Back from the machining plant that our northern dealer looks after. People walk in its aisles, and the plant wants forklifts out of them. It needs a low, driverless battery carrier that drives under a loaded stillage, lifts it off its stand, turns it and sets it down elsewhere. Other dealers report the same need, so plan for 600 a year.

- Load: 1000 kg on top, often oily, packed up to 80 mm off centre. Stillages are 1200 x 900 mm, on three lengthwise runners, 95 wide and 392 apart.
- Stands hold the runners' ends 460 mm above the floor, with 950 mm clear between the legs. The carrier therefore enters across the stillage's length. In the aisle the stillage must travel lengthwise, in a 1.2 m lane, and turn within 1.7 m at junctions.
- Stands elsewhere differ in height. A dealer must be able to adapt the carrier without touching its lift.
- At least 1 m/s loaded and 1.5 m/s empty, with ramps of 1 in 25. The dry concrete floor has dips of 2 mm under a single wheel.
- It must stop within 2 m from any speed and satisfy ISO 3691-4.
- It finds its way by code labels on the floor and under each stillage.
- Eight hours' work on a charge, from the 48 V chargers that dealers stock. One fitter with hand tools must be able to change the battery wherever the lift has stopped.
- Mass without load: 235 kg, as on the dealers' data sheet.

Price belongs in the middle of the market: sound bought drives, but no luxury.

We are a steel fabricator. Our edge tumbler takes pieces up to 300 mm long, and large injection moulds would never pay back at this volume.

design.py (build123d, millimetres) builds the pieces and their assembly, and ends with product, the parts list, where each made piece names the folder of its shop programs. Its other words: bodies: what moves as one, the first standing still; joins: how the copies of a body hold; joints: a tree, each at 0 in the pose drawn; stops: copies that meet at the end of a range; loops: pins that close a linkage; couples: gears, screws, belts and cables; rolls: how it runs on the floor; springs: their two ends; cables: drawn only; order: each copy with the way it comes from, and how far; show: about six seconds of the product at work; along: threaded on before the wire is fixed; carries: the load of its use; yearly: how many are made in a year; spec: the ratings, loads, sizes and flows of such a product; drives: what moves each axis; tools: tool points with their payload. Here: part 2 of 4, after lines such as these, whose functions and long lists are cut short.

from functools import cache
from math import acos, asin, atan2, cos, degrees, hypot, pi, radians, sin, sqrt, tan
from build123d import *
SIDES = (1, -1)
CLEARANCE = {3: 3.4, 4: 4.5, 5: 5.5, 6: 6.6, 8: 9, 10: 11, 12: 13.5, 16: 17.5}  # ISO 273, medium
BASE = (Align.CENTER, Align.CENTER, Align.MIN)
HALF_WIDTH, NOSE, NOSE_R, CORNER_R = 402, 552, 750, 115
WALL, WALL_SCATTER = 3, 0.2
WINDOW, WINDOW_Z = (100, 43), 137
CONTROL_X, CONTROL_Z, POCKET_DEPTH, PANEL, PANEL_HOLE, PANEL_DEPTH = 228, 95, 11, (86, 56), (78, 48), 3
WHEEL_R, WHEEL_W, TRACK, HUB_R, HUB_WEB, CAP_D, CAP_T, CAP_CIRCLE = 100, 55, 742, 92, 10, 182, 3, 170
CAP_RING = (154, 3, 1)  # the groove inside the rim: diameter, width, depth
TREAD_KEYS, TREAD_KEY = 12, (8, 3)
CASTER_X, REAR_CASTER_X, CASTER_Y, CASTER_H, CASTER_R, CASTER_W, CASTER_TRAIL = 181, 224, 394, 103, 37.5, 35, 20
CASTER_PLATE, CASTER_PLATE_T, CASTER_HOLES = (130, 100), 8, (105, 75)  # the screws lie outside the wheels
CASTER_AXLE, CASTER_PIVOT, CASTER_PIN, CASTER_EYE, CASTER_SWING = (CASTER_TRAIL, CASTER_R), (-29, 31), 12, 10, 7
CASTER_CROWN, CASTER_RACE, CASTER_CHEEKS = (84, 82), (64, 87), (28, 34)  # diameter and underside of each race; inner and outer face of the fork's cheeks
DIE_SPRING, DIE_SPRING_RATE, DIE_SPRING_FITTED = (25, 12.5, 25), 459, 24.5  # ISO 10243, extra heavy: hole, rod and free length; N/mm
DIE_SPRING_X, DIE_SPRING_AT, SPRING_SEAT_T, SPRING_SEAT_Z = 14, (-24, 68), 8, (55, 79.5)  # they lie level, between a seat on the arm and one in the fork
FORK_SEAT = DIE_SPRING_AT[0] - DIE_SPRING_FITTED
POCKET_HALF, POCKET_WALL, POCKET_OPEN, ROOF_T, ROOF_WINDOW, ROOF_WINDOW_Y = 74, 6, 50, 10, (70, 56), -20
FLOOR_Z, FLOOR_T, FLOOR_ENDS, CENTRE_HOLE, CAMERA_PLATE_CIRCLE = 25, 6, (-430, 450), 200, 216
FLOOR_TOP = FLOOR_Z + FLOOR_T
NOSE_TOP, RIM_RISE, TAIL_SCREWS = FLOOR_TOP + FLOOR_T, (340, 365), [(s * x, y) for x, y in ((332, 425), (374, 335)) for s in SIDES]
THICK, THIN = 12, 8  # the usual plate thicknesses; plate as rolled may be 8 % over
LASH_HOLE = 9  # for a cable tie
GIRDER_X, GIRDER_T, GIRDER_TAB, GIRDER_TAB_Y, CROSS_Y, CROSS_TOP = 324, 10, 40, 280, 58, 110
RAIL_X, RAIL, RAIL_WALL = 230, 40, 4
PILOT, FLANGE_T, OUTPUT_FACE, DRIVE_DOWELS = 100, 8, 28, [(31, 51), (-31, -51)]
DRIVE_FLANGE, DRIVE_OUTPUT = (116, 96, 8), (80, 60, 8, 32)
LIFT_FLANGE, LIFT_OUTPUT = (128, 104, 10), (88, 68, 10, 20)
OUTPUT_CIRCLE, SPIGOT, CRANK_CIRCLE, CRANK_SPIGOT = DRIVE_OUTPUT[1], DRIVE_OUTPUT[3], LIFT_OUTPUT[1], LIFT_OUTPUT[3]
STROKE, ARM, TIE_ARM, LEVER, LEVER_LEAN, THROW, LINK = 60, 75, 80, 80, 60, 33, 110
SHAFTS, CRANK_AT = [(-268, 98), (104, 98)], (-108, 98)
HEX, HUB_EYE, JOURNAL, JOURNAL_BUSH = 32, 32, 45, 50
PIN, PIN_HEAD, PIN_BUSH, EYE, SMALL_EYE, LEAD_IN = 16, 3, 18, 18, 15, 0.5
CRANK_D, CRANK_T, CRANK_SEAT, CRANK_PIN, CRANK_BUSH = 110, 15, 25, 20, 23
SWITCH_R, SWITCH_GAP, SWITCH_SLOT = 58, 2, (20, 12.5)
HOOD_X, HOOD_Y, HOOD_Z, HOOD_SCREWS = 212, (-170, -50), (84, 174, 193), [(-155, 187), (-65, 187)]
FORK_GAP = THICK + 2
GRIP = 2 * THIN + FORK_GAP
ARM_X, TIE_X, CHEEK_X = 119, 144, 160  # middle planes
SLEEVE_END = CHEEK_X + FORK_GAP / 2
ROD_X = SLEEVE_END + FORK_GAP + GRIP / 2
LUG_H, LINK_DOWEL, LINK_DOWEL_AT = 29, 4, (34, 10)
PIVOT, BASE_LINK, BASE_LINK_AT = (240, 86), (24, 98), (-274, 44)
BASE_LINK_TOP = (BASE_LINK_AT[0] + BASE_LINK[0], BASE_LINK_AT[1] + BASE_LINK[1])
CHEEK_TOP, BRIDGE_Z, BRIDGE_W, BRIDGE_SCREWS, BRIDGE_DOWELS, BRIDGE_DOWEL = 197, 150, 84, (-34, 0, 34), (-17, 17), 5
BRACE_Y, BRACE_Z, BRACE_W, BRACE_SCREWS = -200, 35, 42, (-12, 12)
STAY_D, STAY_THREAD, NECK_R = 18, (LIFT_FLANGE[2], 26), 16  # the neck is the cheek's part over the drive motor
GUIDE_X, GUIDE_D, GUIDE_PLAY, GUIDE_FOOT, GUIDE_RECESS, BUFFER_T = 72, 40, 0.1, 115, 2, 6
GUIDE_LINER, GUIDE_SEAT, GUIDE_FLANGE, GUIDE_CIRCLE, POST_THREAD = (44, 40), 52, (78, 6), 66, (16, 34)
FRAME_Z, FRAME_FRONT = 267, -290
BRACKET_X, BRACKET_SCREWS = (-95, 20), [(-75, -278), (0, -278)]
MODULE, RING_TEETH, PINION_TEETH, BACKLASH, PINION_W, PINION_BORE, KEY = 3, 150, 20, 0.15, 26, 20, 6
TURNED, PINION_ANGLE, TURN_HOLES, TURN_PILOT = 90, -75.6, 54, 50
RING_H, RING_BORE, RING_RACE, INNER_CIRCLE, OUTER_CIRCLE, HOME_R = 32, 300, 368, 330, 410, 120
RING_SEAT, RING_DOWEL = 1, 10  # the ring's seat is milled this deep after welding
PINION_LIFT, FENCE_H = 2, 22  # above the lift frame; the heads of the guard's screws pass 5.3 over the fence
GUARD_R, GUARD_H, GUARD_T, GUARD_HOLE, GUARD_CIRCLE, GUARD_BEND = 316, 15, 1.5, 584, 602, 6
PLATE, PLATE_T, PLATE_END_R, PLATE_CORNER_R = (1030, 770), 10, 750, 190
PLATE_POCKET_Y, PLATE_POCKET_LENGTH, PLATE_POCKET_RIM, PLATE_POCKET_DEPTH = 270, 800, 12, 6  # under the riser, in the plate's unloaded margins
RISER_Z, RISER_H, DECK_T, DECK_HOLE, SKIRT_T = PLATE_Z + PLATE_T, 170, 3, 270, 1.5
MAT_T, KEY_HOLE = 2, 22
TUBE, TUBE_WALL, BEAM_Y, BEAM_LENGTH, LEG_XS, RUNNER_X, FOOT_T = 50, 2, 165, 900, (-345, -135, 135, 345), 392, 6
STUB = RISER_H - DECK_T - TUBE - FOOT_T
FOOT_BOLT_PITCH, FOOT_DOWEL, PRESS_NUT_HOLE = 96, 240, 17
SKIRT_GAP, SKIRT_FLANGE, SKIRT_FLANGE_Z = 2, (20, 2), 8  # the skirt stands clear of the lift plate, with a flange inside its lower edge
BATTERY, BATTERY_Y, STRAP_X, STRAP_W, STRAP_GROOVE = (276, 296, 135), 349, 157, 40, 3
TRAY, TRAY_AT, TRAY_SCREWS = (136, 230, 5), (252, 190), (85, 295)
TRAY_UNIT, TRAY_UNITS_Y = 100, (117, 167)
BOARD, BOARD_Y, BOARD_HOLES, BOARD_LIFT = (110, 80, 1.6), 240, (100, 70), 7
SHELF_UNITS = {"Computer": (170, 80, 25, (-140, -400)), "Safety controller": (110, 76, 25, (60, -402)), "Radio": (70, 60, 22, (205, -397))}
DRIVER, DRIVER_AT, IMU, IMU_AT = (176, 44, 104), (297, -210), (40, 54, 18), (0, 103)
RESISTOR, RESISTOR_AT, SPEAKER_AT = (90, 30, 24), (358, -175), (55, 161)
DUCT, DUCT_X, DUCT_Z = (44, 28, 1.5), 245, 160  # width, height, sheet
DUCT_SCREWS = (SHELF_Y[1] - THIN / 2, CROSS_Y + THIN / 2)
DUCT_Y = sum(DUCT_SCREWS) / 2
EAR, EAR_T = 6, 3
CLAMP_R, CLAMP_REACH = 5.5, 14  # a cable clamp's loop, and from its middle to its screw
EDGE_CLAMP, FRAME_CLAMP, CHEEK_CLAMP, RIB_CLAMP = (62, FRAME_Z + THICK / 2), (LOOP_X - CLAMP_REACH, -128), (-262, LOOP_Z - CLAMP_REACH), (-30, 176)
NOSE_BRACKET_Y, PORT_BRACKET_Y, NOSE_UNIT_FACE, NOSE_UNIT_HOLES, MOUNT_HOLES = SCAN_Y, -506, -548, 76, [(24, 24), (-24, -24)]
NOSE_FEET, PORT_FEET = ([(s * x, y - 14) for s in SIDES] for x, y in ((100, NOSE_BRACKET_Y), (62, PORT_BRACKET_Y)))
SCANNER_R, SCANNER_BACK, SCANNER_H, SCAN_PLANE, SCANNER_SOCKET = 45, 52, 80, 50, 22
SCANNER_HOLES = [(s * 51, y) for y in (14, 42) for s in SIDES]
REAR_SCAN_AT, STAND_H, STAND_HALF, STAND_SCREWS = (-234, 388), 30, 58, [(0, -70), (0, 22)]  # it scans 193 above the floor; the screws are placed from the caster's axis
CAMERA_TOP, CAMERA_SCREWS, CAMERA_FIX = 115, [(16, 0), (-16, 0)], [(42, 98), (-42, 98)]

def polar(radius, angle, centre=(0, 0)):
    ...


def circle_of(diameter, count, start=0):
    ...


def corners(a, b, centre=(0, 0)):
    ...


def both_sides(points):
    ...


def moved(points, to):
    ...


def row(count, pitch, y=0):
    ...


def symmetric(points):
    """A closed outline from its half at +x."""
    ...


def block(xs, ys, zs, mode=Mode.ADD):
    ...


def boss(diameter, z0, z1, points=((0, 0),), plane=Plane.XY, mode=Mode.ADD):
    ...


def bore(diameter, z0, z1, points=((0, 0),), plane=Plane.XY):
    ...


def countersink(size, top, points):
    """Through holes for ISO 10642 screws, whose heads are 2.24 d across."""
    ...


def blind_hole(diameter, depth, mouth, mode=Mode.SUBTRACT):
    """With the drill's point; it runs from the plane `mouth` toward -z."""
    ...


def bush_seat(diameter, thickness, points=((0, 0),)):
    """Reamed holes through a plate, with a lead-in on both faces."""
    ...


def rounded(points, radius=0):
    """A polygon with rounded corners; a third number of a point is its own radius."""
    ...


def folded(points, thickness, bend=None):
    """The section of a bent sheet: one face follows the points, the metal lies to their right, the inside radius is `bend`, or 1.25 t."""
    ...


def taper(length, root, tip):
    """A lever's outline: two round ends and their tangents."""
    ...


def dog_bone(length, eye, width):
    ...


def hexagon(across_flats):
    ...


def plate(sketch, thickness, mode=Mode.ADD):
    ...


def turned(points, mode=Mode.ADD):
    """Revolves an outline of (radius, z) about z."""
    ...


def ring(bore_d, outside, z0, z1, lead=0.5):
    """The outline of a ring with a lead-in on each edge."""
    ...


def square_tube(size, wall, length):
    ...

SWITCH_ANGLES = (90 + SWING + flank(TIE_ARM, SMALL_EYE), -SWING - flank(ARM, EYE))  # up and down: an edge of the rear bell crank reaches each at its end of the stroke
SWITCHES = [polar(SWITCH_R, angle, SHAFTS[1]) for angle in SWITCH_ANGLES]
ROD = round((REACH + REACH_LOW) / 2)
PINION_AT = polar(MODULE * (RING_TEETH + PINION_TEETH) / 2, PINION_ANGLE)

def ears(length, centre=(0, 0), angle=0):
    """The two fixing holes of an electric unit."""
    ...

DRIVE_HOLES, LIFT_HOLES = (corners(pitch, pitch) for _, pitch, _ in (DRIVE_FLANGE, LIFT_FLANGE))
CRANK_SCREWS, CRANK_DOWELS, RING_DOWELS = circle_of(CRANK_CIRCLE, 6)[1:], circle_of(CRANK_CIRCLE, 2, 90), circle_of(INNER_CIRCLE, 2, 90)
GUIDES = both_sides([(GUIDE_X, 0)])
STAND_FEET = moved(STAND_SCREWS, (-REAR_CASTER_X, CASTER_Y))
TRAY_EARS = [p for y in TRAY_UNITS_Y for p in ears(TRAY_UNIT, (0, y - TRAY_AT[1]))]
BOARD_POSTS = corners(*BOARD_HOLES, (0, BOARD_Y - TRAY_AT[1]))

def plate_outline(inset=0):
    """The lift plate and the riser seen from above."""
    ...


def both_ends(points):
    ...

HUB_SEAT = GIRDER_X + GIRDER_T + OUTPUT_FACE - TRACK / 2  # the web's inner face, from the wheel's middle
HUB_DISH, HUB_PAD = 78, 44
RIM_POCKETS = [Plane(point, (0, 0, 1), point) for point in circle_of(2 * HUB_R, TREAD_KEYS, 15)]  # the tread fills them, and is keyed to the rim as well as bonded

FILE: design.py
def make_wheel_hub():
    half, draft = WHEEL_W / 2, tan(radians(2))
    inner, outer, r = HUB_SEAT, HUB_SEAT + HUB_WEB, SPIGOT / 2
    with BuildPart() as part:
        turned([(r, inner + 0.5), (r + 0.5, inner), (HUB_PAD, inner), (HUB_PAD + 1, inner + 1), (HUB_DISH, inner + 1, 5), (HUB_DISH + (half + inner) * draft, -half), (HUB_R, -half),
                (HUB_R, half), (HUB_DISH + (half - outer) * draft, half), (HUB_DISH, outer - 1, 5), (HUB_PAD + 1, outer - 1), (HUB_PAD, outer), (r, outer)])
        bore(CLEARANCE[8], inner, outer, circle_of(OUTPUT_CIRCLE, 6))
        bore(4, half - 10, half, circle_of(CAP_CIRCLE, 4, 45))
        for plane in RIM_POCKETS:
            blind_hole(*TREAD_KEY, plane)
    return part.part


def make_tread():
    half = WHEEL_W / 2
    with BuildPart() as part:
        turned([(HUB_R, -half), (WHEEL_R - 0.5, -half, 4), (WHEEL_R, 0), (WHEEL_R - 0.5, half, 4), (HUB_R, half)])
        for plane in RIM_POCKETS:
            blind_hole(*TREAD_KEY, plane, Mode.ADD)
    return part.part


def make_wheel_cap():
    with BuildPart() as part:
        boss(CAP_D, 0, CAP_T)
        with BuildSketch(Plane.XY.offset(CAP_T)):
            Circle((CAP_RING[0] + CAP_RING[1]) / 2)
            Circle((CAP_RING[0] - CAP_RING[1]) / 2, mode=Mode.SUBTRACT)
        extrude(amount=-CAP_RING[2], mode=Mode.SUBTRACT)
        bore(CLEARANCE[4], 0, CAP_T, circle_of(CAP_CIRCLE, 4, 45))
    return part.part


# ---------------------------------------------------------------- lift


BRIDGE_HOLES, BRIDGE_PINS = ([(y, BRIDGE_Z + THICK / 2) for y in ys] for ys in (BRIDGE_SCREWS, BRIDGE_DOWELS))
BRACE_HOLES = [(BRACE_Y + y, BRACE_Z + THICK / 2) for y in BRACE_SCREWS]
BRIDGE_HALF = CHEEK_X - THICK / 2
STAY_HOLE, STAY_LENGTH = (-LIFT_FLANGE[1] / 2, LIFT_FLANGE[1] / 2), 2 * BRIDGE_HALF - FLANGE_T  # the upper front hole of the gearmotor's flange
STAY_AT, LIFT_SCREWS = moved([STAY_HOLE], CRANK_AT)[0], [hole for hole in LIFT_HOLES if hole != STAY_HOLE]


def make_lift_cheek():
    """It straddles the drive motor and the cross member. The left one carries the lift's gearmotor, the right one its end switches."""
    arch = BRIDGE_Z - 2
    with BuildPart() as part:
        with BuildSketch():
            add(rounded([(-278, CHEEK_TOP, 10), (-304, 120, 40), (-304, 62, 35), (-225, 62, 3), (-225, 33, 5), (-44, 33, 10), (-44, arch, NECK_R), (45, arch, NECK_R), (45, 119, 5), (69, 119, 3), (69, 40, 30),
                         (170, 40, 30), (PIVOT[0] + 17, PIVOT[1] - 15, 15), (PIVOT[0] + 17, PIVOT[1] + 15, 15), (150, 126, 40), (118, CHEEK_TOP, 10)]))
            for point, angle in zip(SWITCHES, SWITCH_ANGLES):
                with Locations(point):
                    SlotOverall(*SWITCH_SLOT, rotation=angle + 90, mode=Mode.SUBTRACT)
        extrude(amount=THICK)
        bore(PILOT, 0, THICK, [CRANK_AT])
        bore(LIFT_FLANGE[2], 0, THICK, moved(LIFT_SCREWS, CRANK_AT))
        bore(CLEARANCE[STAY_THREAD[0]], 0, THICK, [STAY_AT])
        bore(JOURNAL_BUSH, 0, THICK, SHAFTS)
        bush_seat(PIN_BUSH, THICK, [PIVOT, BASE_LINK_TOP])
        bore(4, 0, THICK, [*HOOD_SCREWS, CHEEK_CLAMP])
        bore(CLEARANCE[6], 0, THICK, BRIDGE_HOLES + BRACE_HOLES)
        bore(BRIDGE_DOWEL, 0, THICK, BRIDGE_PINS)
    return part.part


def end_threads(ys):
    """M6 in both milled ends of a plate that lies between the cheeks."""
    for s in SIDES:
        bore(6, *sorted((s * BRIDGE_HALF, s * (BRIDGE_HALF - 16))), [(y, THICK / 2) for y in ys], Plane.YZ)


def make_guide_bridge():
    with BuildPart() as part:
        Box(2 * BRIDGE_HALF, BRIDGE_W, THICK, align=BASE)
        bore(40, 0, THICK)
        bore(GUIDE_SEAT, 0, THICK, GUIDES)
        bore(6, 0, THICK, [p for guide in GUIDES for p in moved(circle_of(GUIDE_CIRCLE, 4, 45), guide)])
        end_threads(BRIDGE_SCREWS)
        for x, y in both_sides([(BRIDGE_HALF, y) for y in BRIDGE_DOWELS]):
            blind_hole(BRIDGE_DOWEL, 14, Plane((x, y, THICK / 2), z_dir=(x, 0, 0)))
    return part.part


def make_drive_brace():
    """With the bridge, at the opposite corner of the gearmotor's flange, it takes the crank's moment across to the other cheek."""
    with BuildPart() as part:
        Box(2 * BRIDGE_HALF, BRACE_W, THICK, align=BASE)
        end_threads(BRACE_SCREWS)
    return part.part


def make_cheek_stay():
    """From the gearmotor's flange to the right cheek. With bridge and brace it makes a triangle, so that both cheeks share the crank's moment."""
    size, depth = STAY_THREAD
    with BuildPart() as part:
        boss(STAY_D, 0, STAY_LENGTH)
        chamfer(part.edges().filter_by(GeomType.CIRCLE), LEAD_IN)
        bore(size, 0, depth)
        bore(size, STAY_LENGTH - depth, STAY_LENGTH)
    return part.part


def cross_shaft(end):
    """Hexagon bar, tapped at both ends; it stops 1 short of the stack that its end screws clamp."""
    length = SLEEVE_END + end - 2
    plate(hexagon(HEX), length)
    bore(8, 0, 20)
    bore(8, length - 20, length)


def make_front_shaft():
    with BuildPart() as part:
        cross_shaft(ROD_X + GRIP / 2)
    return part.part


def make_rear_shaft():
    with BuildPart() as part:
        cross_shaft(SLEEVE_END)
    return part.part


HEX_HOLE = HEX + 0.05
SLEEVE_LENGTH = SLEEVE_END - ARM_X - GRIP / 2
SLEEVE_COLLAR = CHEEK_X - THICK / 2 - 3 - ARM_X - GRIP / 2


def make_journal_sleeve():
    r = JOURNAL / 2 - 0.02
    with BuildPart() as part:
        turned([(0, 0), (27, 0), (27, SLEEVE_COLLAR - 0.5), (26.5, SLEEVE_COLLAR), (r, SLEEVE_COLLAR), (r, SLEEVE_LENGTH - 1), (r - 1, SLEEVE_LENGTH), (0, SLEEVE_LENGTH)])
        plate(hexagon(HEX_HOLE), SLEEVE_LENGTH, Mode.SUBTRACT)
    return part.part


SPACER_TUBE = (42, 2)


def spacer(length):
    boss(SPACER_TUBE[0], 0, length)
    bore(SPACER_TUBE[0] - 2 * SPACER_TUBE[1], 0, length)


def make_shaft_spacer():
    with BuildPart() as part:
        spacer(2 * ARM_X - GRIP)
    return part.part


def make_fork_spacer():
    with BuildPart() as part:
        spacer(FORK_GAP)
    return part.part


def make_bell_crank():
    with BuildPart() as part:
        with BuildSketch() as sketch:
            add(taper(ARM, HUB_EYE, EYE))
            add(taper(TIE_ARM, HUB_EYE, SMALL_EYE), rotation=90)
            fillet(sketch.vertices().sort_by_distance((HUB_EYE, HUB_EYE, 0))[0], 12)
            add(hexagon(HEX_HOLE), mode=Mode.SUBTRACT)
        extrude(amount=THIN, dir=(0, 0, 1))
        bore(PIN, 0, THIN, [(ARM, 0), (0, TIE_ARM)])
    return part.part


def make_drive_lever():
    with BuildPart() as part:
        with BuildSketch():
            add(taper(LEVER, HUB_EYE, EYE))
            add(hexagon(HEX_HOLE), mode=Mode.SUBTRACT)
        extrude(amount=THIN, dir=(0, 0, 1))
        bore(PIN, 0, THIN, [(LEVER, 0)])
    return part.part


def make_lift_link():
    with BuildPart() as part:
        plate(dog_bone(LINK, EYE, 22), THICK)
        bush_seat(PIN_BUSH, THICK, [(0, 0), (LINK, 0)])
    return part.part


def make_tie_rod():
    length = SHAFTS[1][0] - SHAFTS[0][0]
    with BuildPart() as part:
        plate(dog_bone(length, SMALL_EYE, 12), THIN)
        bore(20, 0, THIN, [(0, 0), (length, 0)])
    return part.part


def make_drive_rod():
    with BuildPart() as part:
        plate(taper(ROD, 21, EYE), THICK)
        bush_seat(CRANK_BUSH, THICK)
        bush_seat(PIN_BUSH, THICK, [(ROD, 0)])
    return part.part


def make_base_link():
    """It curves round behind the front shaft."""
    top, head = BASE_LINK[1] + SMALL_EYE, BASE_LINK[0] - SMALL_EYE
    shaft = (SHAFTS[0][0] - BASE_LINK_AT[0], SHAFTS[0][1] - BASE_LINK_AT[1])
    with BuildPart() as part:
        with BuildSketch() as sketch:
            add(rounded([(-SMALL_EYE, -SMALL_EYE), (22, -SMALL_EYE), (65, 24, 30), (65, 72, 30), (34, top), (head, top), (head, shaft[1], 0), (-SMALL_EYE, shaft[1], 0)], 14))
            with Locations(shaft):
                Circle(31, mode=Mode.SUBTRACT)
            fillet([sketch.vertices().sort_by_distance((x, y, 0))[0] for x, y in ((-SMALL_EYE, 31), (head, 85))], 2)
        extrude(amount=THIN)
        bore(PIN, 0, THIN, [(0, 0), BASE_LINK])
        bore(LINK_DOWEL, 0, THIN, [LINK_DOWEL_AT])
    return part.part


CRANK_SHOULDER, CRANK_TOP = CRANK_T + 0.5, CRANK_T + FORK_GAP  # 13.5 between them, for a rod of plate as rolled
CRANK_PIN_FITS = (CRANK_SEAT + 0.07, CRANK_PIN - 0.04)  # pressed into the crank from behind, H7/x6; running in the rod's bush
CRANK_PIN_HEAD, CRANK_RECESS = (28, 1.4), (29, 1.6)  # diameter, height; the gearmotor's output flange shuts the head in
CRANK_PIN_FOOT = CRANK_RECESS[1] - CRANK_PIN_HEAD[1]


def make_crank():
    with BuildPart() as part:
        boss(CRANK_D, 0, CRANK_T)
        bore(CRANK_SEAT, 0, CRANK_T, [(THROW, 0)])
        bore(CRANK_RECESS[0], 0, CRANK_RECESS[1], [(THROW, 0)])
        bore(CRANK_SPIGOT, 0, CRANK_T)
        bore(8, 0, CRANK_T, CRANK_DOWELS)
        countersink(LIFT_OUTPUT[2], CRANK_T, CRANK_SCREWS)
    return part.part


def make_crank_pin():
    seat, r = (d / 2 for d in CRANK_PIN_FITS)
    head, under = CRANK_PIN_HEAD[0] / 2, CRANK_RECESS[1]
    with BuildPart() as part:
        turned([(0, CRANK_PIN_FOOT), (head, CRANK_PIN_FOOT), (head, under), (seat, under), (seat, CRANK_T), (seat - 0.2, CRANK_SHOULDER),
                (r, CRANK_SHOULDER), (r, CRANK_TOP - 0.8), (r - 0.8, CRANK_TOP), (0, CRANK_TOP)])
        bore(8, CRANK_TOP - 17, CRANK_TOP)
    return part.part


def make_crank_guard():
    cheek = CHEEK_X + THICK / 2
    with BuildPart() as part:
        extrude(Plane.XZ.offset(-HOOD_Y[1]) * folded([(HOOD_X, HOOD_Z[0]), (HOOD_X, HOOD_Z[1]), (cheek, HOOD_Z[1]), (cheek, HOOD_Z[2])], 2), HOOD_Y[1] - HOOD_Y[0])
        bore(CLEARANCE[4], cheek, cheek + 2, HOOD_SCREWS, Plane.YZ)
    return part.part


TIE_GRIP = TIE_X + THIN / 2 + 0.2 - ARM_X + GRIP / 2
CLIP_GAP, TIE_BUSH = 0.6, (PIN + 0.06, 20.06)


def headed_pin(grip):
    """With the groove for a DIN 6799 clip, size 12."""
    r, groove = PIN / 2 - 0.02, grip + CLIP_GAP
    turned([(0, -PIN_HEAD), (10.5, -PIN_HEAD), (10.5, 0), (r, 0), (r, groove), (6, groove), (6, groove + 1.35), (r, groove + 1.35), (r, grip + 3.7), (r - 0.8, grip + 4.5), (0, grip + 4.5)])


def make_link_pin():
    with BuildPart() as part:
        headed_pin(GRIP)
    return part.part


def make_tie_pin():
    with BuildPart() as part:
        headed_pin(TIE_GRIP)
    return part.part


def make_tie_bush():
    """Pressed into the tie rod; its collar keeps the rod clear of the links' pins."""
    collar, r = TIE_GRIP - GRIP - THIN - 0.4, TIE_BUSH[0] / 2
    with BuildPart() as part:
        turned([(r, -collar), (12, -collar), (12, 0), (TIE_BUSH[1] / 2, 0), (TIE_BUSH[1] / 2, THIN - 0.5), (9.5, THIN), (r + 0.4, THIN), (r, THIN - 0.4)])
    return part.part


POST_LENGTH, BUSH_LENGTH = FRAME_Z + GUIDE_RECESS - GUIDE_FOOT, BRIDGE_Z + THICK - GUIDE_FOOT - BUFFER_T


def make_guide_post():
    """An M16 screw draws its whole end face into a recess of the lift frame."""
    r = (GUIDE_D - GUIDE_PLAY) / 2
    with BuildPart() as part:
        turned([(0, 0), (r - 1, 0), (r, 1), (r, POST_LENGTH - 0.5), (r - 0.5, POST_LENGTH), (0, POST_LENGTH)])
        bore(8, 0, 20)
        bore(POST_THREAD[0], POST_LENGTH - POST_THREAD[1], POST_LENGTH)
    return part.part


def make_guide_bush():
    """A flanged housing for a PTFE-lined bush."""
    r, seat, rim, flange = GUIDE_LINER[0] / 2, GUIDE_SEAT / 2 - 0.015, GUIDE_FLANGE[0] / 2, GUIDE_FLANGE[1]
    with BuildPart() as part:
        turned([(r + 0.8, -flange), (rim, -flange), (rim, 0), (seat, 0), (seat, BUSH_LENGTH - 0.5), (seat - 0.5, BUSH_LENGTH), (r, BUSH_LENGTH), (r, 0.8 - flange)])
        bore(CLEARANCE[6], -flange, 0, circle_of(GUIDE_CIRCLE, 4, 45))
    return part.part


SEAT_RADII = (RING_BORE / 2 - 8, RING_RACE / 2 + 4)


def lift_frame_blank():
    """The lift frame as it goes to the welder."""
    with BuildPart() as part:
        with BuildSketch(mode=Mode.PRIVATE) as windows:
            Circle(RING_BORE / 2 - 4)
            Rectangle(RING_BORE, 96, mode=Mode.SUBTRACT)
            fillet(windows.vertices(), 12)
        plate(rounded(symmetric([(108, FRAME_FRONT), (RING_RACE / 2, -135), (RING_RACE / 2, 105), (143, 198)]), 15), THICK)
        plate(windows.sketch, THICK, Mode.SUBTRACT)
        plate(rounded([(-84, -262), (10, -262), (10, -205), (-84, -205)], 12), THICK, Mode.SUBTRACT)
        bore(8, 0, THICK, circle_of(INNER_CIRCLE, 12, 15))
        bore(RING_DOWEL - 0.5, 0, THICK, RING_DOWELS)
        bore(CLEARANCE[16], 0, THICK, GUIDES)
        bore(TURN_PILOT, 0, THICK, [PINION_AT])
        countersink(6, THICK, corners(TURN_HOLES, TURN_HOLES, PINION_AT))
        bore(12, 0, THICK, [(HOME_R, 0)])
        bore(4, 0, THICK, [*ears(56), *BRACKET_SCREWS, FRAME_CLAMP])
        bore(4, -FRAME_FRONT - 8, -FRAME_FRONT, [(EDGE_CLAMP[0], THICK / 2)], Plane.XZ)
    return part.part


def make_lift_frame():
    blank, (inner, outer), seat = lift_frame_blank(), SEAT_RADII, THICK - RING_SEAT
    with BuildPart() as part:
        add(blank)
        turned([(inner, seat), (outer, seat), (outer, THICK), (inner, THICK)], Mode.SUBTRACT)
        bore(RING_DOWEL, 0, THICK, RING_DOWELS)
        bore(GUIDE_D, 0, GUIDE_RECESS, GUIDES)
    return part.part

def make_motor_shield():
    """The bright plate in the lift's gap: it keeps the cable loop off the turn motor."""
    with BuildPart() as part:
        extrude(Plane.YZ.offset(BRACKET_X[0]) * folded([(FRAME_FRONT - 5, -58), (FRAME_FRONT - 5, 2), (FRAME_FRONT + 22, 2)], 2), BRACKET_X[1] - BRACKET_X[0])
        bore(CLEARANCE[4], 0, 2, BRACKET_SCREWS)
        bore(12, 0, NOSE, [(-45, -47)], Plane.XZ)
        bore(5, 0, NOSE, [(-62, -47), (0, -44), (10, -44), (0, -20)], Plane.XZ)
    return part.part


# ---------------------------------------------------------------- turntable and riser


def gear(teeth):
    """Involute spur teeth, 20 degrees, with a tooth on +x."""
    pitch = MODULE * teeth / 2
    base, root, tip = pitch * cos(radians(20)), pitch - 1.25 * MODULE, pitch + MODULE
    start = max(base, root)
    radii = [start + (tip - start) * f for f in (0, 0.1, 0.3, 0.6, 1)]

    def half(r):
        roll = acos(base / r)
        return degrees((pi * MODULE / 2 - BACKLASH) / (2 * pitch) + tan(radians(20)) - radians(20) - tan(roll) + roll)

    edges = []
    for k in range(teeth):
        mid, step = 360 * k / teeth, 360 / teeth
        for s in SIDES:
            edges.append(Edge.make_spline([Vector(polar(r, mid + s * half(r))) for r in radii]))
            if root < base:
                edges.append(Edge.make_line(polar(root, mid + s * half(base)), polar(base, mid + s * half(base))))
        edges.append(Edge.make_three_point_arc(*(polar(tip, mid + s * half(tip)) for s in (-1, 0, 1))))
        edges.append(Edge.make_three_point_arc(*(polar(root, mid + a) for a in (half(start), step / 2, step - half(start)))))
    return Face(Wire.combine(edges)[0])


PINION_SEAT = PINION_W - 7


def make_pinion():
    # Keyway to DIN 6885, 6 wide
    with BuildPart() as part:
        plate(gear(PINION_TEETH), PINION_W)
        bore(PINION_BORE, 0, PINION_W)
        bore(30, PINION_SEAT, PINION_W)
        block((0, PINION_BORE / 2 + 2.8), (-KEY / 2, KEY / 2), (0, PINION_W), Mode.SUBTRACT)
    return part.part


def make_pinion_guard():
    # A fence round the pinion, up to the ring's teeth on both sides
    half = MODULE * (PINION_TEETH + 2) / 2 + 3
    with BuildPart() as part:
        plate(folded([(-half, 16), (-half, -half), (half, -half), (half, 36)], 3), FENCE_H)
    return part.part


FOOT_BOLTS = corners(2 * LEG_XS[-1], FOOT_BOLT_PITCH)
RISER_BOLTS = both_ends(moved(FOOT_BOLTS, (0, BEAM_Y)))


def make_lift_plate():
    with BuildPart() as part:
        plate(plate_outline(), PLATE_T)
        with BuildSketch(Plane.XY.offset(PLATE_T)) as pockets:
            add(plate_outline(PLATE_POCKET_RIM))
            Rectangle(PLATE[0], 2 * PLATE_POCKET_Y, mode=Mode.SUBTRACT)
            Rectangle(PLATE_POCKET_LENGTH, PLATE[1], mode=Mode.INTERSECT)
            fillet(pockets.vertices(), 10)
        extrude(amount=PLATE_POCKET_DEPTH, dir=(0, 0, -1), mode=Mode.SUBTRACT)
        bore(CENTRE_HOLE, 0, PLATE_T)
        countersink(8, PLATE_T, circle_of(OUTER_CIRCLE, 12))
        bore(PRESS_NUT_HOLE, 0, PLATE_T, RISER_BOLTS)
        bore(10, 0, PLATE_T, both_ends([(FOOT_DOWEL, BEAM_Y)]))
        bore(4, 0, PLATE_T, circle_of(GUARD_CIRCLE, 6))
        bore(6, 0, PLATE_T, [(HOME_R, 0)])
    return part.part


def make_gear_guard():
    # Round the ring's teeth and the pinion
    with BuildPart() as part:
        turned([(GUARD_HOLE / 2, 0), (GUARD_R, 0, GUARD_BEND), (GUARD_R, GUARD_H), (GUARD_R + GUARD_T, GUARD_H), (GUARD_R + GUARD_T, -GUARD_T, GUARD_BEND + GUARD_T), (GUARD_HOLE / 2, -GUARD_T)])
        bore(CLEARANCE[4], -GUARD_T, 0, circle_of(GUARD_CIRCLE, 6))
    return part.part


def make_riser_foot():
    with BuildPart() as part:
        with BuildSketch():
            Rectangle(2 * LEG_XS[-1], 26)
            with Locations(*[(x, 0) for x in LEG_XS]):
                RectangleRounded(TUBE + 12, TUBE + 12, 8)
            with Locations(*both_sides([(LEG_XS[-1], 0)])):
                RectangleRounded(42, FOOT_BOLT_PITCH + 32, 12)
        extrude(amount=FOOT_T)
        bore(CLEARANCE[12], 0, FOOT_T, FOOT_BOLTS + [(x, 0) for x in LEG_XS])  # bolts, and a vent under each leg
        bore(10.5, 0, FOOT_T, [(FOOT_DOWEL, 0)])
    return part.part


def make_riser_beam():
    with BuildPart() as part:
        square_tube(TUBE, TUBE_WALL, BEAM_LENGTH)
    return part.part


def make_riser_tie():
    with BuildPart() as part:
        square_tube(TUBE, TUBE_WALL, 2 * BEAM_Y - TUBE)
    return part.part


def make_riser_stub():
    """A leg, or an outrigger under one of the load's runners."""
    with BuildPart() as part:
        square_tube(TUBE, TUBE_WALL, STUB)
    return part.part


def deck(thickness):
    plate(plate_outline(), thickness)
    bore(DECK_HOLE, 0, thickness)
    bore(KEY_HOLE, 0, thickness, RISER_BOLTS)  # the way for the riser's bolts and their driver


def make_riser_deck():
    with BuildPart() as part:
        deck(DECK_T)
    return part.part


def make_deck_mat():
    # Oil-proof rubber that keeps the load from sliding in a stop
    with BuildPart() as part:
        deck(MAT_T)
    return part.part


def half_rim(inset, width):
    """Half of a band round the riser, from the middle of one end to that of the other."""
    with BuildSketch(mode=Mode.PRIVATE) as sketch:
        add(plate_outline(inset))
        add(plate_outline(inset + width), mode=Mode.SUBTRACT)
        split(bisect_by=Plane.XZ, keep=Keep.BOTTOM)
    return sketch.sketch


def make_riser_skirt():
    """Stitch-welded under the deck's edge all round; the butt seams of the two halves are ground flush."""
    with BuildPart() as part:
        plate(Plane.XY.offset(SKIRT_GAP) * half_rim(0, SKIRT_T), RISER_H - DECK_T - SKIRT_GAP)
    return part.part


def make_skirt_flange():
    # Stitch-welded inside the skirt, it holds the lower edge to its shape
    with BuildPart() as part:
        plate(half_rim(SKIRT_T, SKIRT_FLANGE[0]), SKIRT_FLANGE[1])
    return part.part


# ---------------------------------------------------------------- trays, brackets and boards

BATTERY_Z = FLOOR_TOP + 2


def make_battery_tray():
    """A slide with a lip on each side and a stop at the front."""
    half, length = BATTERY[0] / 2 + 0.5, BATTERY[1] / 2
    rear = length - 10  # short of the battery's end, so that the tumbler takes it
    with BuildPart() as part:
        extrude(Plane.XZ.offset(-rear) * folded(symmetric([(-half, 24), (-half, 2)]), 2), rear + length - 6)
        extrude(Plane.YZ * folded([(-length - 3, 24), (-length - 3, 2), (0, 2)], 2), 90, both=True)
    return part.part


def make_battery_strap():
    """It lies in a groove of the battery's case, and so holds it lengthwise too."""
    half, top = BATTERY[0] / 2 + 3, BATTERY_Z + BATTERY[2] - STRAP_GROOVE - CASTER_H - ROOF_T
    with BuildPart() as part:
        extrude(Plane.XZ * folded(symmetric([(STRAP_X + 11, 0), (half, 0), (half, top)]), 2), STRAP_W / 2, both=True)
        bore(CLEARANCE[6], 0, 2, both_sides([(STRAP_X, 0)]))
    return part.part


def make_cable_duct():
    """Carries the harness past the lift, which its tall side faces. The leads are tied through the slots."""
    width, height, t = DUCT
    span = DUCT_SCREWS[1] - DUCT_SCREWS[0]
    with BuildPart() as part:
        extrude(Plane.XZ * folded([(-width / 2, height), (-width / 2, t), (width / 2, t), (width / 2, 11)], t), span / 2 + 6, both=True)
        with BuildSketch():
            with GridLocations(20, 55, 2, 7):
                SlotOverall(9, 3, rotation=90)
        extrude(amount=t, mode=Mode.SUBTRACT)
        bore(CLEARANCE[4], 0, t, [(0, y - DUCT_Y) for y in DUCT_SCREWS])
    return part.part


def make_tray():
    with BuildPart() as part:
        with BuildSketch():
            RectangleRounded(*TRAY[:2], 5)
        extrude(amount=TRAY[2])
        bore(CLEARANCE[4], 0, TRAY[2], both_sides([(TRAY_AT[0] - RAIL_X, y - TRAY_AT[1]) for y in TRAY_SCREWS]))
        bore(4, 0, TRAY[2], TRAY_EARS)
        bore(4.2, 0, TRAY[2], BOARD_POSTS)
        bore(LASH_HOLE, 0, TRAY[2], both_sides([(TRAY[0] / 2 - 11, y) for y in (-102, -48, 0, 102)]))
    return part.part


def window_bracket(half, notch, y, feet):
    """Holds a unit behind the shell's window."""
    extrude(Plane.YZ * folded([(-24, 3), (0, 3), (0, WINDOW_Z + 24 - NOSE_TOP)], 3), half, both=True)
    extrude(Plane.XZ * rounded(symmetric([(notch[0], -5), (*notch, 8)])), 40, both=True, mode=Mode.SUBTRACT)
    bore(CLEARANCE[6], 0, 3, moved(feet, (0, -y)))
    bore(CLEARANCE[4], -3, 0, both_sides([(NOSE_UNIT_HOLES / 2, WINDOW_Z - NOSE_TOP)]), Plane.XZ)


def make_nose_bracket():
    """It carries the camera astride the scanner, and screens the slot just behind the scanner's field."""
    with BuildPart() as part:
        window_bracket(145, (SCANNER_R + 3, SCANNER_H + 3), NOSE_BRACKET_Y, NOSE_FEET)
        for s in SIDES:
            extrude(Plane.XZ * rounded([(s * 50, 130), (s * 90, 68, 8), (s * 150, 68), (s * 150, 130)]), 40, both=True, mode=Mode.SUBTRACT)
        bore(20, -3, 0, [(0, WINDOW_Z - NOSE_TOP)], Plane.XZ)
    return part.part


def make_port_bracket():
    with BuildPart() as part:
        window_bracket(78, (44, 70), PORT_BRACKET_Y, PORT_FEET)
    return part.part


def make_scanner_stand():
    """On a rear caster's roof, so that the scanner keeps its aim when the tail comes off. The origin lies under the scanner's axis."""
    feet = moved(STAND_FEET, [-v for v in REAR_SCAN_AT])
    (_, front), (_, rear) = feet
    hat = [(front - 9, 3), (front + 12, 3), (front + 12, STAND_H), (rear - 12, STAND_H), (rear - 12, 3), (rear + 9, 3)]
    with BuildPart() as part:
        extrude(Plane.YZ * folded(hat, 3), STAND_HALF, both=True)
        bore(CLEARANCE[6], 0, 3, feet)
        bore(4, STAND_H - 3, STAND_H, [(x, -y) for x, y in SCANNER_HOLES])
    return part.part


def make_camera_bracket():
    with BuildPart() as part:
        extrude(Plane.YZ * folded([(-24, CAMERA_TOP + 3), (CROSS_Y, CAMERA_TOP + 3), (CROSS_Y, 88)], 3), CAMERA_FIX[0][0] + 10, both=True)
        for s in SIDES:  # room for the guide posts
            plate(rounded([(s * 28, -30), (s * 28, 40, 8), (s * GUIDE_X, 40), (s * GUIDE_X, -30)]), CAMERA_TOP + 3, Mode.SUBTRACT)
        bore(CLEARANCE[4], CAMERA_TOP, CAMERA_TOP + 3, CAMERA_SCREWS)
        bore(CLEARANCE[6], -CROSS_Y, 3 - CROSS_Y, CAMERA_FIX, Plane.XZ)
    return part.part


def make_camera_plate():
    with BuildPart() as part:
        boss(CAMERA_PLATE_CIRCLE + 14, 0, 2)
        bore(90, 0, 2)
        bore(CLEARANCE[4], 0, 2, circle_of(CAMERA_PLATE_CIRCLE, 4, 45))
    return part.part


def bare_board():
    block((-BOARD[0] / 2, BOARD[0] / 2), (-BOARD[1] / 2, BOARD[1] / 2), (0, BOARD[2]))
    bore(3.2, 0, BOARD[2], corners(*BOARD_HOLES))


def make_power_board():
    with BuildPart() as part:
        bare_board()
    return part.part


def make_light_board():
    with BuildPart() as part:
        bare_board()
    return part.part


# ---------------------------------------------------------------- bought drives, bearings and casters


def servo(size, start, stator, plane=Plane.XY):
    """A square servo motor that runs from `start` toward -z: flange, stator, brake, encoder cap."""
    z = start
    for length, less in ((12, 0), (stator, 1), (34, 0)):
        a, b = size / 2 - less, 0.35 * size
        extrude(plane.offset(z) * rounded(symmetric([(b, a), (a, b), (a, -b), (b, -a)])), -length)
        z -= length
    boss(size - 8, z - 22, z, plane=plane)
    return z - 22


def gearmotor(reducer, flange, output):
    """750 W servo on a reducer with a flange output; z = 0 is the back of the square flange."""
    side, pitch, size = flange
    plate(rounded(symmetric([(side / 2, side / 2), (side / 2, -side / 2)]), 12), FLANGE_T)
    boss(PILOT - 0.04, -GIRDER_T, OUTPUT_FACE - 6)
    boss(PILOT - 2, -reducer, 0)
    end = servo(80, -reducer, 77)
    block((-9, 9), (12, 30), (end - 16, end))  # angled socket for phases, brake and encoder
    bore(output[0] + 0.2, FLANGE_T, OUTPUT_FACE)
    bore(CLEARANCE[size], 0, FLANGE_T, corners(pitch, pitch))


def make_drive_gearmotor():
    with BuildPart() as part:
        gearmotor(72, DRIVE_FLANGE, DRIVE_OUTPUT)
        bore(6, 0, FLANGE_T, DRIVE_DOWELS)
    return part.part


def make_lift_gearmotor():
    with BuildPart() as part:
        gearmotor(110, LIFT_FLANGE, LIFT_OUTPUT)
        boss(LIFT_FLANGE[0] - 1, -50, 0)  # the cycloid stage and its main bearings
    return part.part


def output_flange(diameter, circle, size, spigot, dowels=()):
    with BuildPart() as part:
        r = spigot / 2 - 0.015
        turned([(0, FLANGE_T + 0.1), (diameter / 2, FLANGE_T + 0.1), (diameter / 2, OUTPUT_FACE), (r, OUTPUT_FACE), (r, OUTPUT_FACE + 5), (r - 1, OUTPUT_FACE + 6), (0, OUTPUT_FACE + 6)])
        bore(size, OUTPUT_FACE - 17, OUTPUT_FACE, circle_of(circle, 6))
        if dowels:
            bore(8, OUTPUT_FACE - 12, OUTPUT_FACE, dowels)
    return part.part


def make_turn_gearmotor():
    """400 W servo on a right-angle reducer; z = 0 is the mounting face."""
    with BuildPart() as part:
        with BuildSketch():
            RectangleRounded(68, 68, 5)
        extrude(amount=-64)
        boss(TURN_PILOT - 0.04, 0, 8)
        end = servo(60, -34, 54, Plane((0, 0, -33), (0, 1, 0), (1, 0, 0)))
        block((end + 28, end + 48), (-9, 9), (-75, -60))
        bore(28.2, -20, 8)
        bore(6, -12, 0, corners(TURN_HOLES, TURN_HOLES))
    return part.part


def make_turn_output():
    end, foot = PINION_SEAT - 0.5, -19.9 - THICK - PINION_LIFT
    with BuildPart() as part:
        r = PINION_BORE / 2 - 0.01
        turned([(0, foot), (14, foot), (14, 0), (r, 0), (r, end - 0.5), (r - 0.5, end), (0, end)])
        block((PINION_BORE / 2 - 3.5, PINION_BORE), (-KEY / 2, KEY / 2), (1, 17), Mode.SUBTRACT)
        bore(8, end - 17, end)
    return part.part


def make_key():
    with BuildPart() as part:
        block((0, KEY), (-KEY / 2, KEY / 2), (0, 16))
    return part.part


def make_inner_race():
    with BuildPart() as part:
        turned(ring(RING_BORE, RING_RACE, 0, RING_H - 4, 1))
        bore(CLEARANCE[8], 0, RING_H, circle_of(INNER_CIRCLE, 12, 15))
        bore(15, 19, RING_H, circle_of(INNER_CIRCLE, 12, 15))
        bore(RING_DOWEL, 0, RING_H, RING_DOWELS)
    return part.part


def make_outer_race():
    with BuildPart() as part:
        plate(Plane.XY.offset(8) * gear(RING_TEETH), RING_H - 11)
        boss(OUTER_CIRCLE + 24, 8, RING_H)
        bore(RING_RACE + 0.2, 0, RING_H)
        bore(8, RING_H - 18, RING_H, circle_of(OUTER_CIRCLE, 12))
    return part.part


def make_caster_plate():
    with BuildPart() as part:
        with BuildSketch(Plane.XY.offset(CASTER_H)):
            RectangleRounded(*CASTER_PLATE, 10)
        extrude(amount=-CASTER_PLATE_T)
        boss(*CASTER_RACE, CASTER_H)
        bore(CLEARANCE[10], CASTER_H - CASTER_PLATE_T, CASTER_H, corners(*CASTER_HOLES))
    return part.part


def spring_spigots(y0, y1):
    boss(DIE_SPRING[1] - 0.5, -y1, -y0, both_sides([(DIE_SPRING_X, DIE_SPRING_AT[1])]), Plane.XZ)


def make_caster_fork():
    """The crown's outer race, and ahead of the wheels a housing for the arm's pivot and its two springs."""
    (inner, outer), under, top = CASTER_CHEEKS, CASTER_CROWN[1], CASTER_RACE[1]
    front, stop, chin = FORK_SEAT - SPRING_SEAT_T, DIE_SPRING_AT[0] + SPRING_SEAT_T, SPRING_SEAT_Z[0]
    back, low = CASTER_PIVOT[0] + CASTER_EYE, CASTER_PIVOT[1] - CASTER_EYE
    raised = Vector(CASTER_PIVOT) + (Vector(CASTER_AXLE) - CASTER_PIVOT).rotate(Axis.Z, CASTER_SWING)
    with BuildPart() as part:
        extrude(Plane.YZ * rounded([(front, top), (front, chin), (back - 2 * CASTER_EYE, low, CASTER_EYE), (back, low, CASTER_EYE), (back, CASTER_R), (0, under), (0, top)]), outer, both=True)
        bore(2 * CASTER_R + 4, -outer, outer, [(raised.X, raised.Y)], Plane.YZ)
        fillet(part.edges().filter_by(Axis.Z).group_by(Axis.Y)[0], outer - inner - 1)
        block((-inner, inner), (FORK_SEAT, 0), (chin, under), Mode.SUBTRACT)
        block((-inner, inner), (front, 0), (low, chin), Mode.SUBTRACT)
        block((-inner, inner), (stop, stop + 7), (under - 7, under))  # the springs press the arm back onto this stop
        boss(*CASTER_CROWN, CASTER_H - CASTER_PLATE_T - 0.1)
        bore(CASTER_RACE[0] + 0.1, top - 0.1, CASTER_H)
        boss(CASTER_PIN, -inner, inner, [CASTER_PIVOT], Plane.YZ)
        spring_spigots(FORK_SEAT, FORK_SEAT + 5)
    return part.part


def make_caster_arm():
    """A bell crank from the wheels' axle to the springs' seat. At the end of its swing its horn lands under the crown, before the springs are solid."""
    half, seat = CASTER_CHEEKS[0] - 0.2, DIE_SPRING_AT[0]
    back, (low, top) = seat + SPRING_SEAT_T, SPRING_SEAT_Z
    reach, tip = 78, 8
    horn = polar(reach, degrees(asin((CASTER_CROWN[1] - tip - CASTER_PIVOT[1]) / reach)) - CASTER_SWING, CASTER_PIVOT)
    with BuildPart() as part:
        with BuildSketch(Plane.YZ):
            add(rounded([polar(CASTER_EYE, -90, CASTER_PIVOT), (CASTER_TRAIL + 18, CASTER_R - 18, 12), polar(tip, 0, horn), (back, horn[1]), (seat, horn[1]), polar(CASTER_EYE, 60, CASTER_PIVOT)]))
            with Locations(horn):
                Circle(tip)
        extrude(amount=5, both=True)
        extrude(Plane.YZ * rounded([CASTER_PIVOT, polar(CASTER_EYE, 30, CASTER_PIVOT), (back, low), (back, top), (seat, top), (seat, low)]), half, both=True)
        boss(2 * CASTER_EYE, -half, half, [CASTER_PIVOT], Plane.YZ)
        spring_spigots(seat - 5, seat)
        bore(CASTER_PIN + 0.1, -half, half, [CASTER_PIVOT], Plane.YZ)
        bore(20.1, -5, 5, [CASTER_AXLE], Plane.YZ)
    return part.part


def make_caster_spring():
    return washer(DIE_SPRING[1], DIE_SPRING[0], DIE_SPRING_FITTED)


def make_caster_wheels():
    side = 6 + CASTER_W
    with BuildPart() as part:
        turned([(0, 0), (10, 0), (10, 5.1), (14, 5.1), (14, 6), (CASTER_R, 6, 3), (CASTER_R, side, 3), (28, side), (26, side - 3), (12, side - 3), (12, side), (0, side)])
        mirror(about=Plane.XY)
    return part.part


def dry_bush(bore_d, outside, length, flange=0):
    with BuildPart() as part:
        turned(ring(bore_d, outside, 0, length, 0.3))
        if flange:
            turned([(bore_d / 2, -2.5), (flange / 2, -2.5), (flange / 2, 0), (outside / 2, 0), (outside / 2, 1), (bore_d / 2, 1)])
    return part.part


def washer(hole, outside, thickness):
    with BuildPart() as part:
        boss(outside, 0, thickness)
        bore(hole, 0, thickness)
    return part.part


def make_end_washer():
    """Smaller than the bush's seat, so that it clears a cheek of any thickness."""
    return washer(CLEARANCE[8], JOURNAL_BUSH - 2, 4)


def make_buffer_washer():
    return washer(CLEARANCE[8], GUIDE_SEAT, 4)


def make_rest_pad():
    with BuildPart() as part:
        Box(THICK, 40, FRAME_Z - STROKE - CHEEK_TOP, align=BASE)
    return part.part


# ---------------------------------------------------------------- bought electrics

SOCKET_H, STUD_H, CONTACTOR_H, FUSE_H, CONVERTER_H = 6, 16, 48, 24, 30


def housing(length, width, height, sockets=(), studs=(), fins=0):
    """A unit's case with two fixing ears, and with sockets or studs on its top at (x, y)."""
    plate(rounded(symmetric([(length / 2, width / 2), (length / 2, -width / 2)]), 3), height)
    plate(rounded(symmetric([(length / 2 + 2 * EAR, 12), (length / 2 + 2 * EAR, -12)]), 3), EAR_T)
    bore(CLEARANCE[4], 0, EAR_T, ears(length))
    for k in range(fins):
        x = (length - 20) * (k / (fins - 1) - 0.5)
        block((x - 2.5, x + 2.5), (-width / 2, 8 - width / 2), (EAR_T, height), Mode.SUBTRACT)
    for x, y in sockets:
        block((x - 6, x + 6), (y - 6, y + 6), (height, height + SOCKET_H))
    if studs:
        boss(10, height, height + STUD_H, studs)


SOCKETS = {"Computer": row(11, 15, 28), "Safety controller": row(6, 17, 28) + row(6, 17, 10), "Radio": [(-20, 14)], "Servo driver": row(11, 15, 8), "Converter": row(4, 24, 4),
           "Inertial unit": [(0, -20)], "Contactor": [(-42, 0)], "Braking resistor": [(-30, 0)]}
STUDS = {"Contactor": [(14, -14), (14, 14)], "Fuse block": row(4, 28)}


def make_computer():
    with BuildPart() as part:
        housing(*SHELF_UNITS["Computer"][:3], SOCKETS["Computer"], fins=16)
    return part.part


def make_safety_controller():
    with BuildPart() as part:
        housing(*SHELF_UNITS["Safety controller"][:3], SOCKETS["Safety controller"])
    return part.part


def make_radio():
    with BuildPart() as part:
        housing(*SHELF_UNITS["Radio"][:3], SOCKETS["Radio"])
        boss(9, -62, 0, [(-10, 13), (24, 13)], Plane.XZ)  # antennas
    return part.part


def make_servo_driver():
    with BuildPart() as part:
        housing(*DRIVER, SOCKETS["Servo driver"], fins=16)
    return part.part


def make_converter():
    with BuildPart() as part:
        housing(TRAY_UNIT, 44, CONVERTER_H, SOCKETS["Converter"], fins=9)
    return part.part


def make_braking_resistor():
    with BuildPart() as part:
        housing(*RESISTOR, SOCKETS["Braking resistor"], fins=8)
    return part.part


def make_inertial_unit():
    with BuildPart() as part:
        housing(*IMU, SOCKETS["Inertial unit"])
    return part.part


def make_contactor():
    with BuildPart() as part:
        housing(TRAY_UNIT, 44, 8, SOCKETS["Contactor"])
        boss(43, 8, CONTACTOR_H, [(14, 0)])
        block((-32, -11), (-19, 19), (8, 30))  # precharge relay and resistor
        boss(10, CONTACTOR_H, CONTACTOR_H + STUD_H, STUDS["Contactor"])
    return part.part


def make_fuse_block():
    with BuildPart() as part:
        housing(TRAY_UNIT, 34, FUSE_H, studs=STUDS["Fuse block"])
        for x, half in ((-28, 6), (0, 9)):  # control fuse and main fuse, on either side of the battery's stud
            block((x - 8, x + 8), (-half, half), (FUSE_H, FUSE_H + 8))
    return part.part


BATTERY_SOCKETS = [(22 * k - 125, z) for k, z in enumerate((108, 108, 108, 117, 91, 104, 122))]  # minus, plus, data, charge plus, charge minus, pilots, on-off


def make_battery():
    length, height = BATTERY[1] / 2, BATTERY[2]
    with BuildPart() as part:
        extrude(Plane.XZ * rounded(symmetric([(BATTERY[0] / 2, 0), (BATTERY[0] / 2, height)]), 4), length, both=True)
        boss(18, -BATTERY[0] / 2 - SOCKET_H, 0, BATTERY_SOCKETS, Plane.YZ)
        block((-BATTERY[0], BATTERY[0]), [CASTER_Y - BATTERY_Y + s * (STRAP_W + 1) / 2 for s in SIDES], (height - STRAP_GROOVE, height), Mode.SUBTRACT)
        block((-45, 45), (8 - length, 33 - length), (height - 14, height), Mode.SUBTRACT)  # grip
        block((-50, 50), (length - 26, length), (50, 80), Mode.SUBTRACT)  # recessed pull
        block((-50, 50), (length - 26, length - 5), (80, 98), Mode.SUBTRACT)
    return part.part


def make_scanner():
    """It looks toward -y, through the cone of its head."""
    r, neck = SCANNER_R, SCANNER_R - 2
    with BuildPart() as part:
        turned([(0, 0), (r, 0), (r, 28), (neck, 28), (neck, SCAN_PLANE - 12), (neck - 6, SCANNER_H - 10), (neck - 6, SCANNER_H, 3), (0, SCANNER_H)])
        plate(rounded(symmetric([(r, 0), (r, SCANNER_BACK, 5)])), 28)
        plate(rounded(symmetric([(STAND_HALF, 8), (STAND_HALF, SCANNER_BACK - 4)]), 3), EAR_T)
        bore(CLEARANCE[4], 0, EAR_T, SCANNER_HOLES)
        boss(11, -SCANNER_BACK - SOCKET_H, 0, [(0, SCANNER_SOCKET)], Plane.XZ)
    return part.part


def make_speaker():
    with BuildPart() as part:
        plate(rounded(symmetric([(30, 29), (30, -29)]), 5), 62)
        bore(CLEARANCE[4], 0, EAR_T, MOUNT_HOLES)
        block((-6, 6), (29, 35), (12, 24))
        bore(14, EAR_T, 62, MOUNT_HOLES)
        bore(6, 26, 29, row(3, 10, 30), Plane.XZ)
    return part.part


def window_unit(depth):
    """Fills the shell's window; z points out of the body."""
    plate(rounded(symmetric([(WINDOW[0] / 2 - 1.5, WINDOW[1] / 2 - 1.5), (WINDOW[0] / 2 - 1.5, 1.5 - WINDOW[1] / 2)]), 3), depth)
    bore(4, 0, 8, both_sides([(NOSE_UNIT_HOLES / 2, 0)]))


def make_front_camera():
    depth = NOSE_BRACKET_Y - NOSE_UNIT_FACE
    glass = depth - 5
    with BuildPart() as part:
        window_unit(depth)
        for s in SIDES:  # the case is slimmer than its bezel
            block((-WINDOW[0], WINDOW[0]), (s * 15, s * WINDOW[1]), (0, depth - 10), Mode.SUBTRACT)
        boss(18, -SOCKET_H, 0)
        block((-45, 45), (-17, 17), (glass, depth), Mode.SUBTRACT)
        bore(12, glass - 1, glass, row(3, 28))
    return part.part


PORT_SIDE, PORT_SOCKETS = WINDOW[0] / 2 + 4, row(3, 13, 7)  # minus, pilots, plus


def make_charging_port():
    depth = PORT_BRACKET_Y - NOSE_UNIT_FACE
    floor = depth - 17
    with BuildPart() as part:
        window_unit(depth)
        boss(10, 45, PORT_SIDE, PORT_SOCKETS, Plane.YZ)
        block((-43, 43), (-15, 15), (floor, depth), Mode.SUBTRACT)
        boss(14, floor, floor + 10, row(2, 44))
        boss(5, floor, floor + 8, [(0, 7), (0, -7)])  # pilot contacts: the battery's BMS keeps the two poles dead until these close
    return part.part


def make_floor_camera():
    with BuildPart() as part:
        block((-24, 24), (-24, 24), (-42, 0))
        turned([(0, -42), (35, -42), (35, -58), (22, -58), (18, -50), (12, -50), (12, -56), (0, -56)])  # ring light and lens
        block((-6, 6), (-30, -24), (-20, -8))
        bore(4, -8, 0, CAMERA_SCREWS)
    return part.part


def make_load_camera():
    with BuildPart() as part:
        housing(56, 60, 20)
        turned([(0, 20), (26, 20), (26, 27), (17, 27), (14, 22), (9, 22), (9, 26), (0, 26)])
        block((-6, 6), (-36, -30), (4, 16))
    return part.part


def make_proximity_switch():
    with BuildPart() as part:
        boss(12, -40, 0)
        boss(8, -45, -40)
    return part.part


def make_stop_button():
    """z = 0 is the panel's face."""
    with BuildPart() as part:
        turned([(0, -29), (11, -29), (11, 2), (14, 2), (14, 8), (10, 8), (10, 14), (16, 15), (16, 23, 4), (0, 25)])
    return part.part


def panel():
    """A snap-in panel unit; z = 0 is its seat."""
    plate(rounded(symmetric([(PANEL[0] / 2, PANEL[1] / 2), (PANEL[0] / 2, -PANEL[1] / 2)]), 3), PANEL_DEPTH)
    plate(Plane.XY.offset(-18) * rounded(symmetric([(PANEL_HOLE[0] / 2 - 0.3, PANEL_HOLE[1] / 2 - 0.3), (PANEL_HOLE[0] / 2 - 0.3, 0.3 - PANEL_HOLE[1] / 2)]), 5), 18)
    edge, back = PANEL_HOLE[1] / 2, -WALL - WALL_SCATTER
    for s in SIDES:  # barbs
        extrude(Plane.YZ * rounded([(s * (edge - 0.5), back), (s * (edge + 0.7), back), (s * (edge - 0.5), back - 6)]), 10, both=True)


def make_display():
    with BuildPart() as part:
        panel()
        block((-37, 37), (-23, 23), (PANEL_DEPTH - 0.5, PANEL_DEPTH), Mode.SUBTRACT)
        boss(4, PANEL_DEPTH, PANEL_DEPTH + 1, corners(80, 44))  # the bezel's screw heads
    return part.part


def make_button_panel():
    # Power, reset and brake release
    with BuildPart() as part:
        panel()
        boss(18, PANEL_DEPTH, PANEL_DEPTH + 2, row(3, 26))
    return part.part


# ---------------------------------------------------------------- fasteners

CAP_HEAD = {3: 5.5, 4: 7, 5: 8.5, 6: 10, 8: 13, 10: 16, 12: 18, 16: 24}
BUTTON_HEAD = {4: (7.6, 2.2), 4.2: (8, 3.1), 6: (10.5, 3.3), 8: (14, 4.4), 10: (17.5, 5.5)}
# All screws in metal threads are set with medium threadlocker
SCREWS = {
    "Keeper screw": "ISO4762 M6x16", "Caster screw": "ISO7380 M10x20", "Drive screw": "ISO4762 M8x20", "Wheel screw": "ISO4762 M8x20",
    "Cap screw": "ISO7380 M4x10", "Shelf screw": "ISO4762 M6x10", "Retainer screw": "ISO4762 M6x16", "Floor screw": "ISO7380 M6x16",
    "Bridge screw": "ISO4762 M6x25", "Brace screw": "ISO4762 M6x25", "Guide screw": "ISO4762 M6x16", "Crank screw": "ISO10642 M10x30",
    "End screw": "ISO4762 M8x20", "Centre screw": "ISO7380 M8x16", "Turn drive screw": "ISO10642 M6x20", "Inner race screw": "ISO4762 M8x30",
    "Plate screw": "ISO10642 M8x25", "Guard screw": "ISO7380 M4x10", "Home target": "ISO4762 M6x10", "Riser bolt": "ISO4762 M12x25",
    "Scanner screw": "ISO4762 M4x8", "Frame screw": "ISO7380 M4x10", "Strap screw": "ISO4762 M6x10", "Bracket screw": "ISO4762 M6x10",
    "Unit screw": "ISO4762 M4x8", "Tray screw": "ISO4762 M4x8", "Sensor screw": "ISO4762 M4x10", "Camera plate screw": "ISO7380 M4x8",
    "Board screw": "ISO4762 M3x6", "Fascia screw": "ISO7380 M4x8", "Shell screw": "ISO7380 M4x12", "Front cover screw": "ISO7380 M4x10",
    "Rear cover screw": "ISO7380 M4x16", "Arch screw": "TAPPING 4.2x13", "Hood screw": "ISO7380 M4x8", "Clamp screw": "ISO7380 M4x8",
    "Lift drive screw": "ISO4762 M10x20", "Stay screw": "ISO4762 M10x35", "Post screw": "ISO4762 M16x40", "Nose screw": "ISO10642 M6x16", "Tail screw": "ISO4762 M6x16",
    "Duct screw": "ISO7380 M4x8", "Shell peg": "ISO4026 M4x12", "Stand screw": "ISO4762 M6x12", "Spacer screw": "ISO7380 M4x16",
}

def screw(name):
    standard, size = SCREWS[name].split()
    d, length = (float(v) for v in size.lstrip("M").split("x"))
    r = d / 2
    if standard == "ISO4762":
        head = [(r, 0), (CAP_HEAD[d] / 2, 0), (CAP_HEAD[d] / 2, 0.9 * d), (CAP_HEAD[d] / 2 - 0.1 * d, d), (0, d)]
    elif standard == "ISO10642":
        head = [(r, -0.62 * d), (1.12 * d, 0), (0, 0)]
    elif standard == "ISO4026":
        head = [(r, 0), (0, 0)]
    else:
        across, high = BUTTON_HEAD[d]
        head = [(r, 0), (across / 2, 0), (across / 2, 0.2 * high), (0.4 * across, 0.62 * high), (0.24 * across, high), (0, high)]
    with BuildPart() as part:
        turned([(0, -length), (r - 0.5, -length), (r, 0.5 - length), *head])
        key = {"ISO4762": 0.75, "ISO4026": 0.5}.get(standard, 0.625) * d
        plate(Plane.XY.offset(head[-1][1] - 0.4 * d) * hexagon(key), d, Mode.SUBTRACT)
    return part.part


SWITCH_NUT_T = 6


def make_switch_nut():
    with BuildPart() as part:
        plate(hexagon(18), SWITCH_NUT_T)
        bore(12, 0, SWITCH_NUT_T)
    return part.part


def make_riser_nut():
    """Self-clinching; its knurled shank is pressed into the lift plate from below."""
    with BuildPart() as part:
        boss(20.6, 0, 8.5)
        boss(PRESS_NUT_HOLE + 0.2, -3, 0)
        bore(12, -3, 8.5)
    return part.part


def hex_spacer(length):
    """M4, male below and female above."""
    with BuildPart() as part:
        plate(hexagon(8), length)
        boss(4, -10, 0)
        bore(4, length - 10, length)
    return part.part


def make_clip():
    """DIN 6799, size 12, open toward -y."""
    with BuildPart() as part:
        boss(23, 0, 1.3)
        bore(12, 0, 1.3)
        block((-5.2, 5.2), (-12, 0), (0, 1.3), Mode.SUBTRACT)
    return part.part


SPRING_PINS = {"Crank dowel": (8, 24), "Link dowel": (LINK_DOWEL, GRIP), "Dowel": (10, 20), "Drive dowel": (6, 18), "Bridge dowel": (BRIDGE_DOWEL, 24), "Ring dowel": (RING_DOWEL, 30)}


def spring_pin(name):
    d, length = SPRING_PINS[name]
    with BuildPart() as part:
        turned(ring(0.55 * d, d, 0, length, 0.08 * d))
    return part.part


def make_cable_clamp():
    """The origin lies under its screw; the cable runs along x."""
    loop = [(CLAMP_REACH, CLAMP_R)]
    with BuildPart() as part:
        block((-5, 5), (-5, CLAMP_REACH), (0, 2))
        boss(2 * CLAMP_R, -5, 5, loop, Plane.YZ)
        bore(2 * CLAMP_R - 3, -5, 5, loop, Plane.YZ)
        bore(CLEARANCE[4], 0, 2)
    return part.part
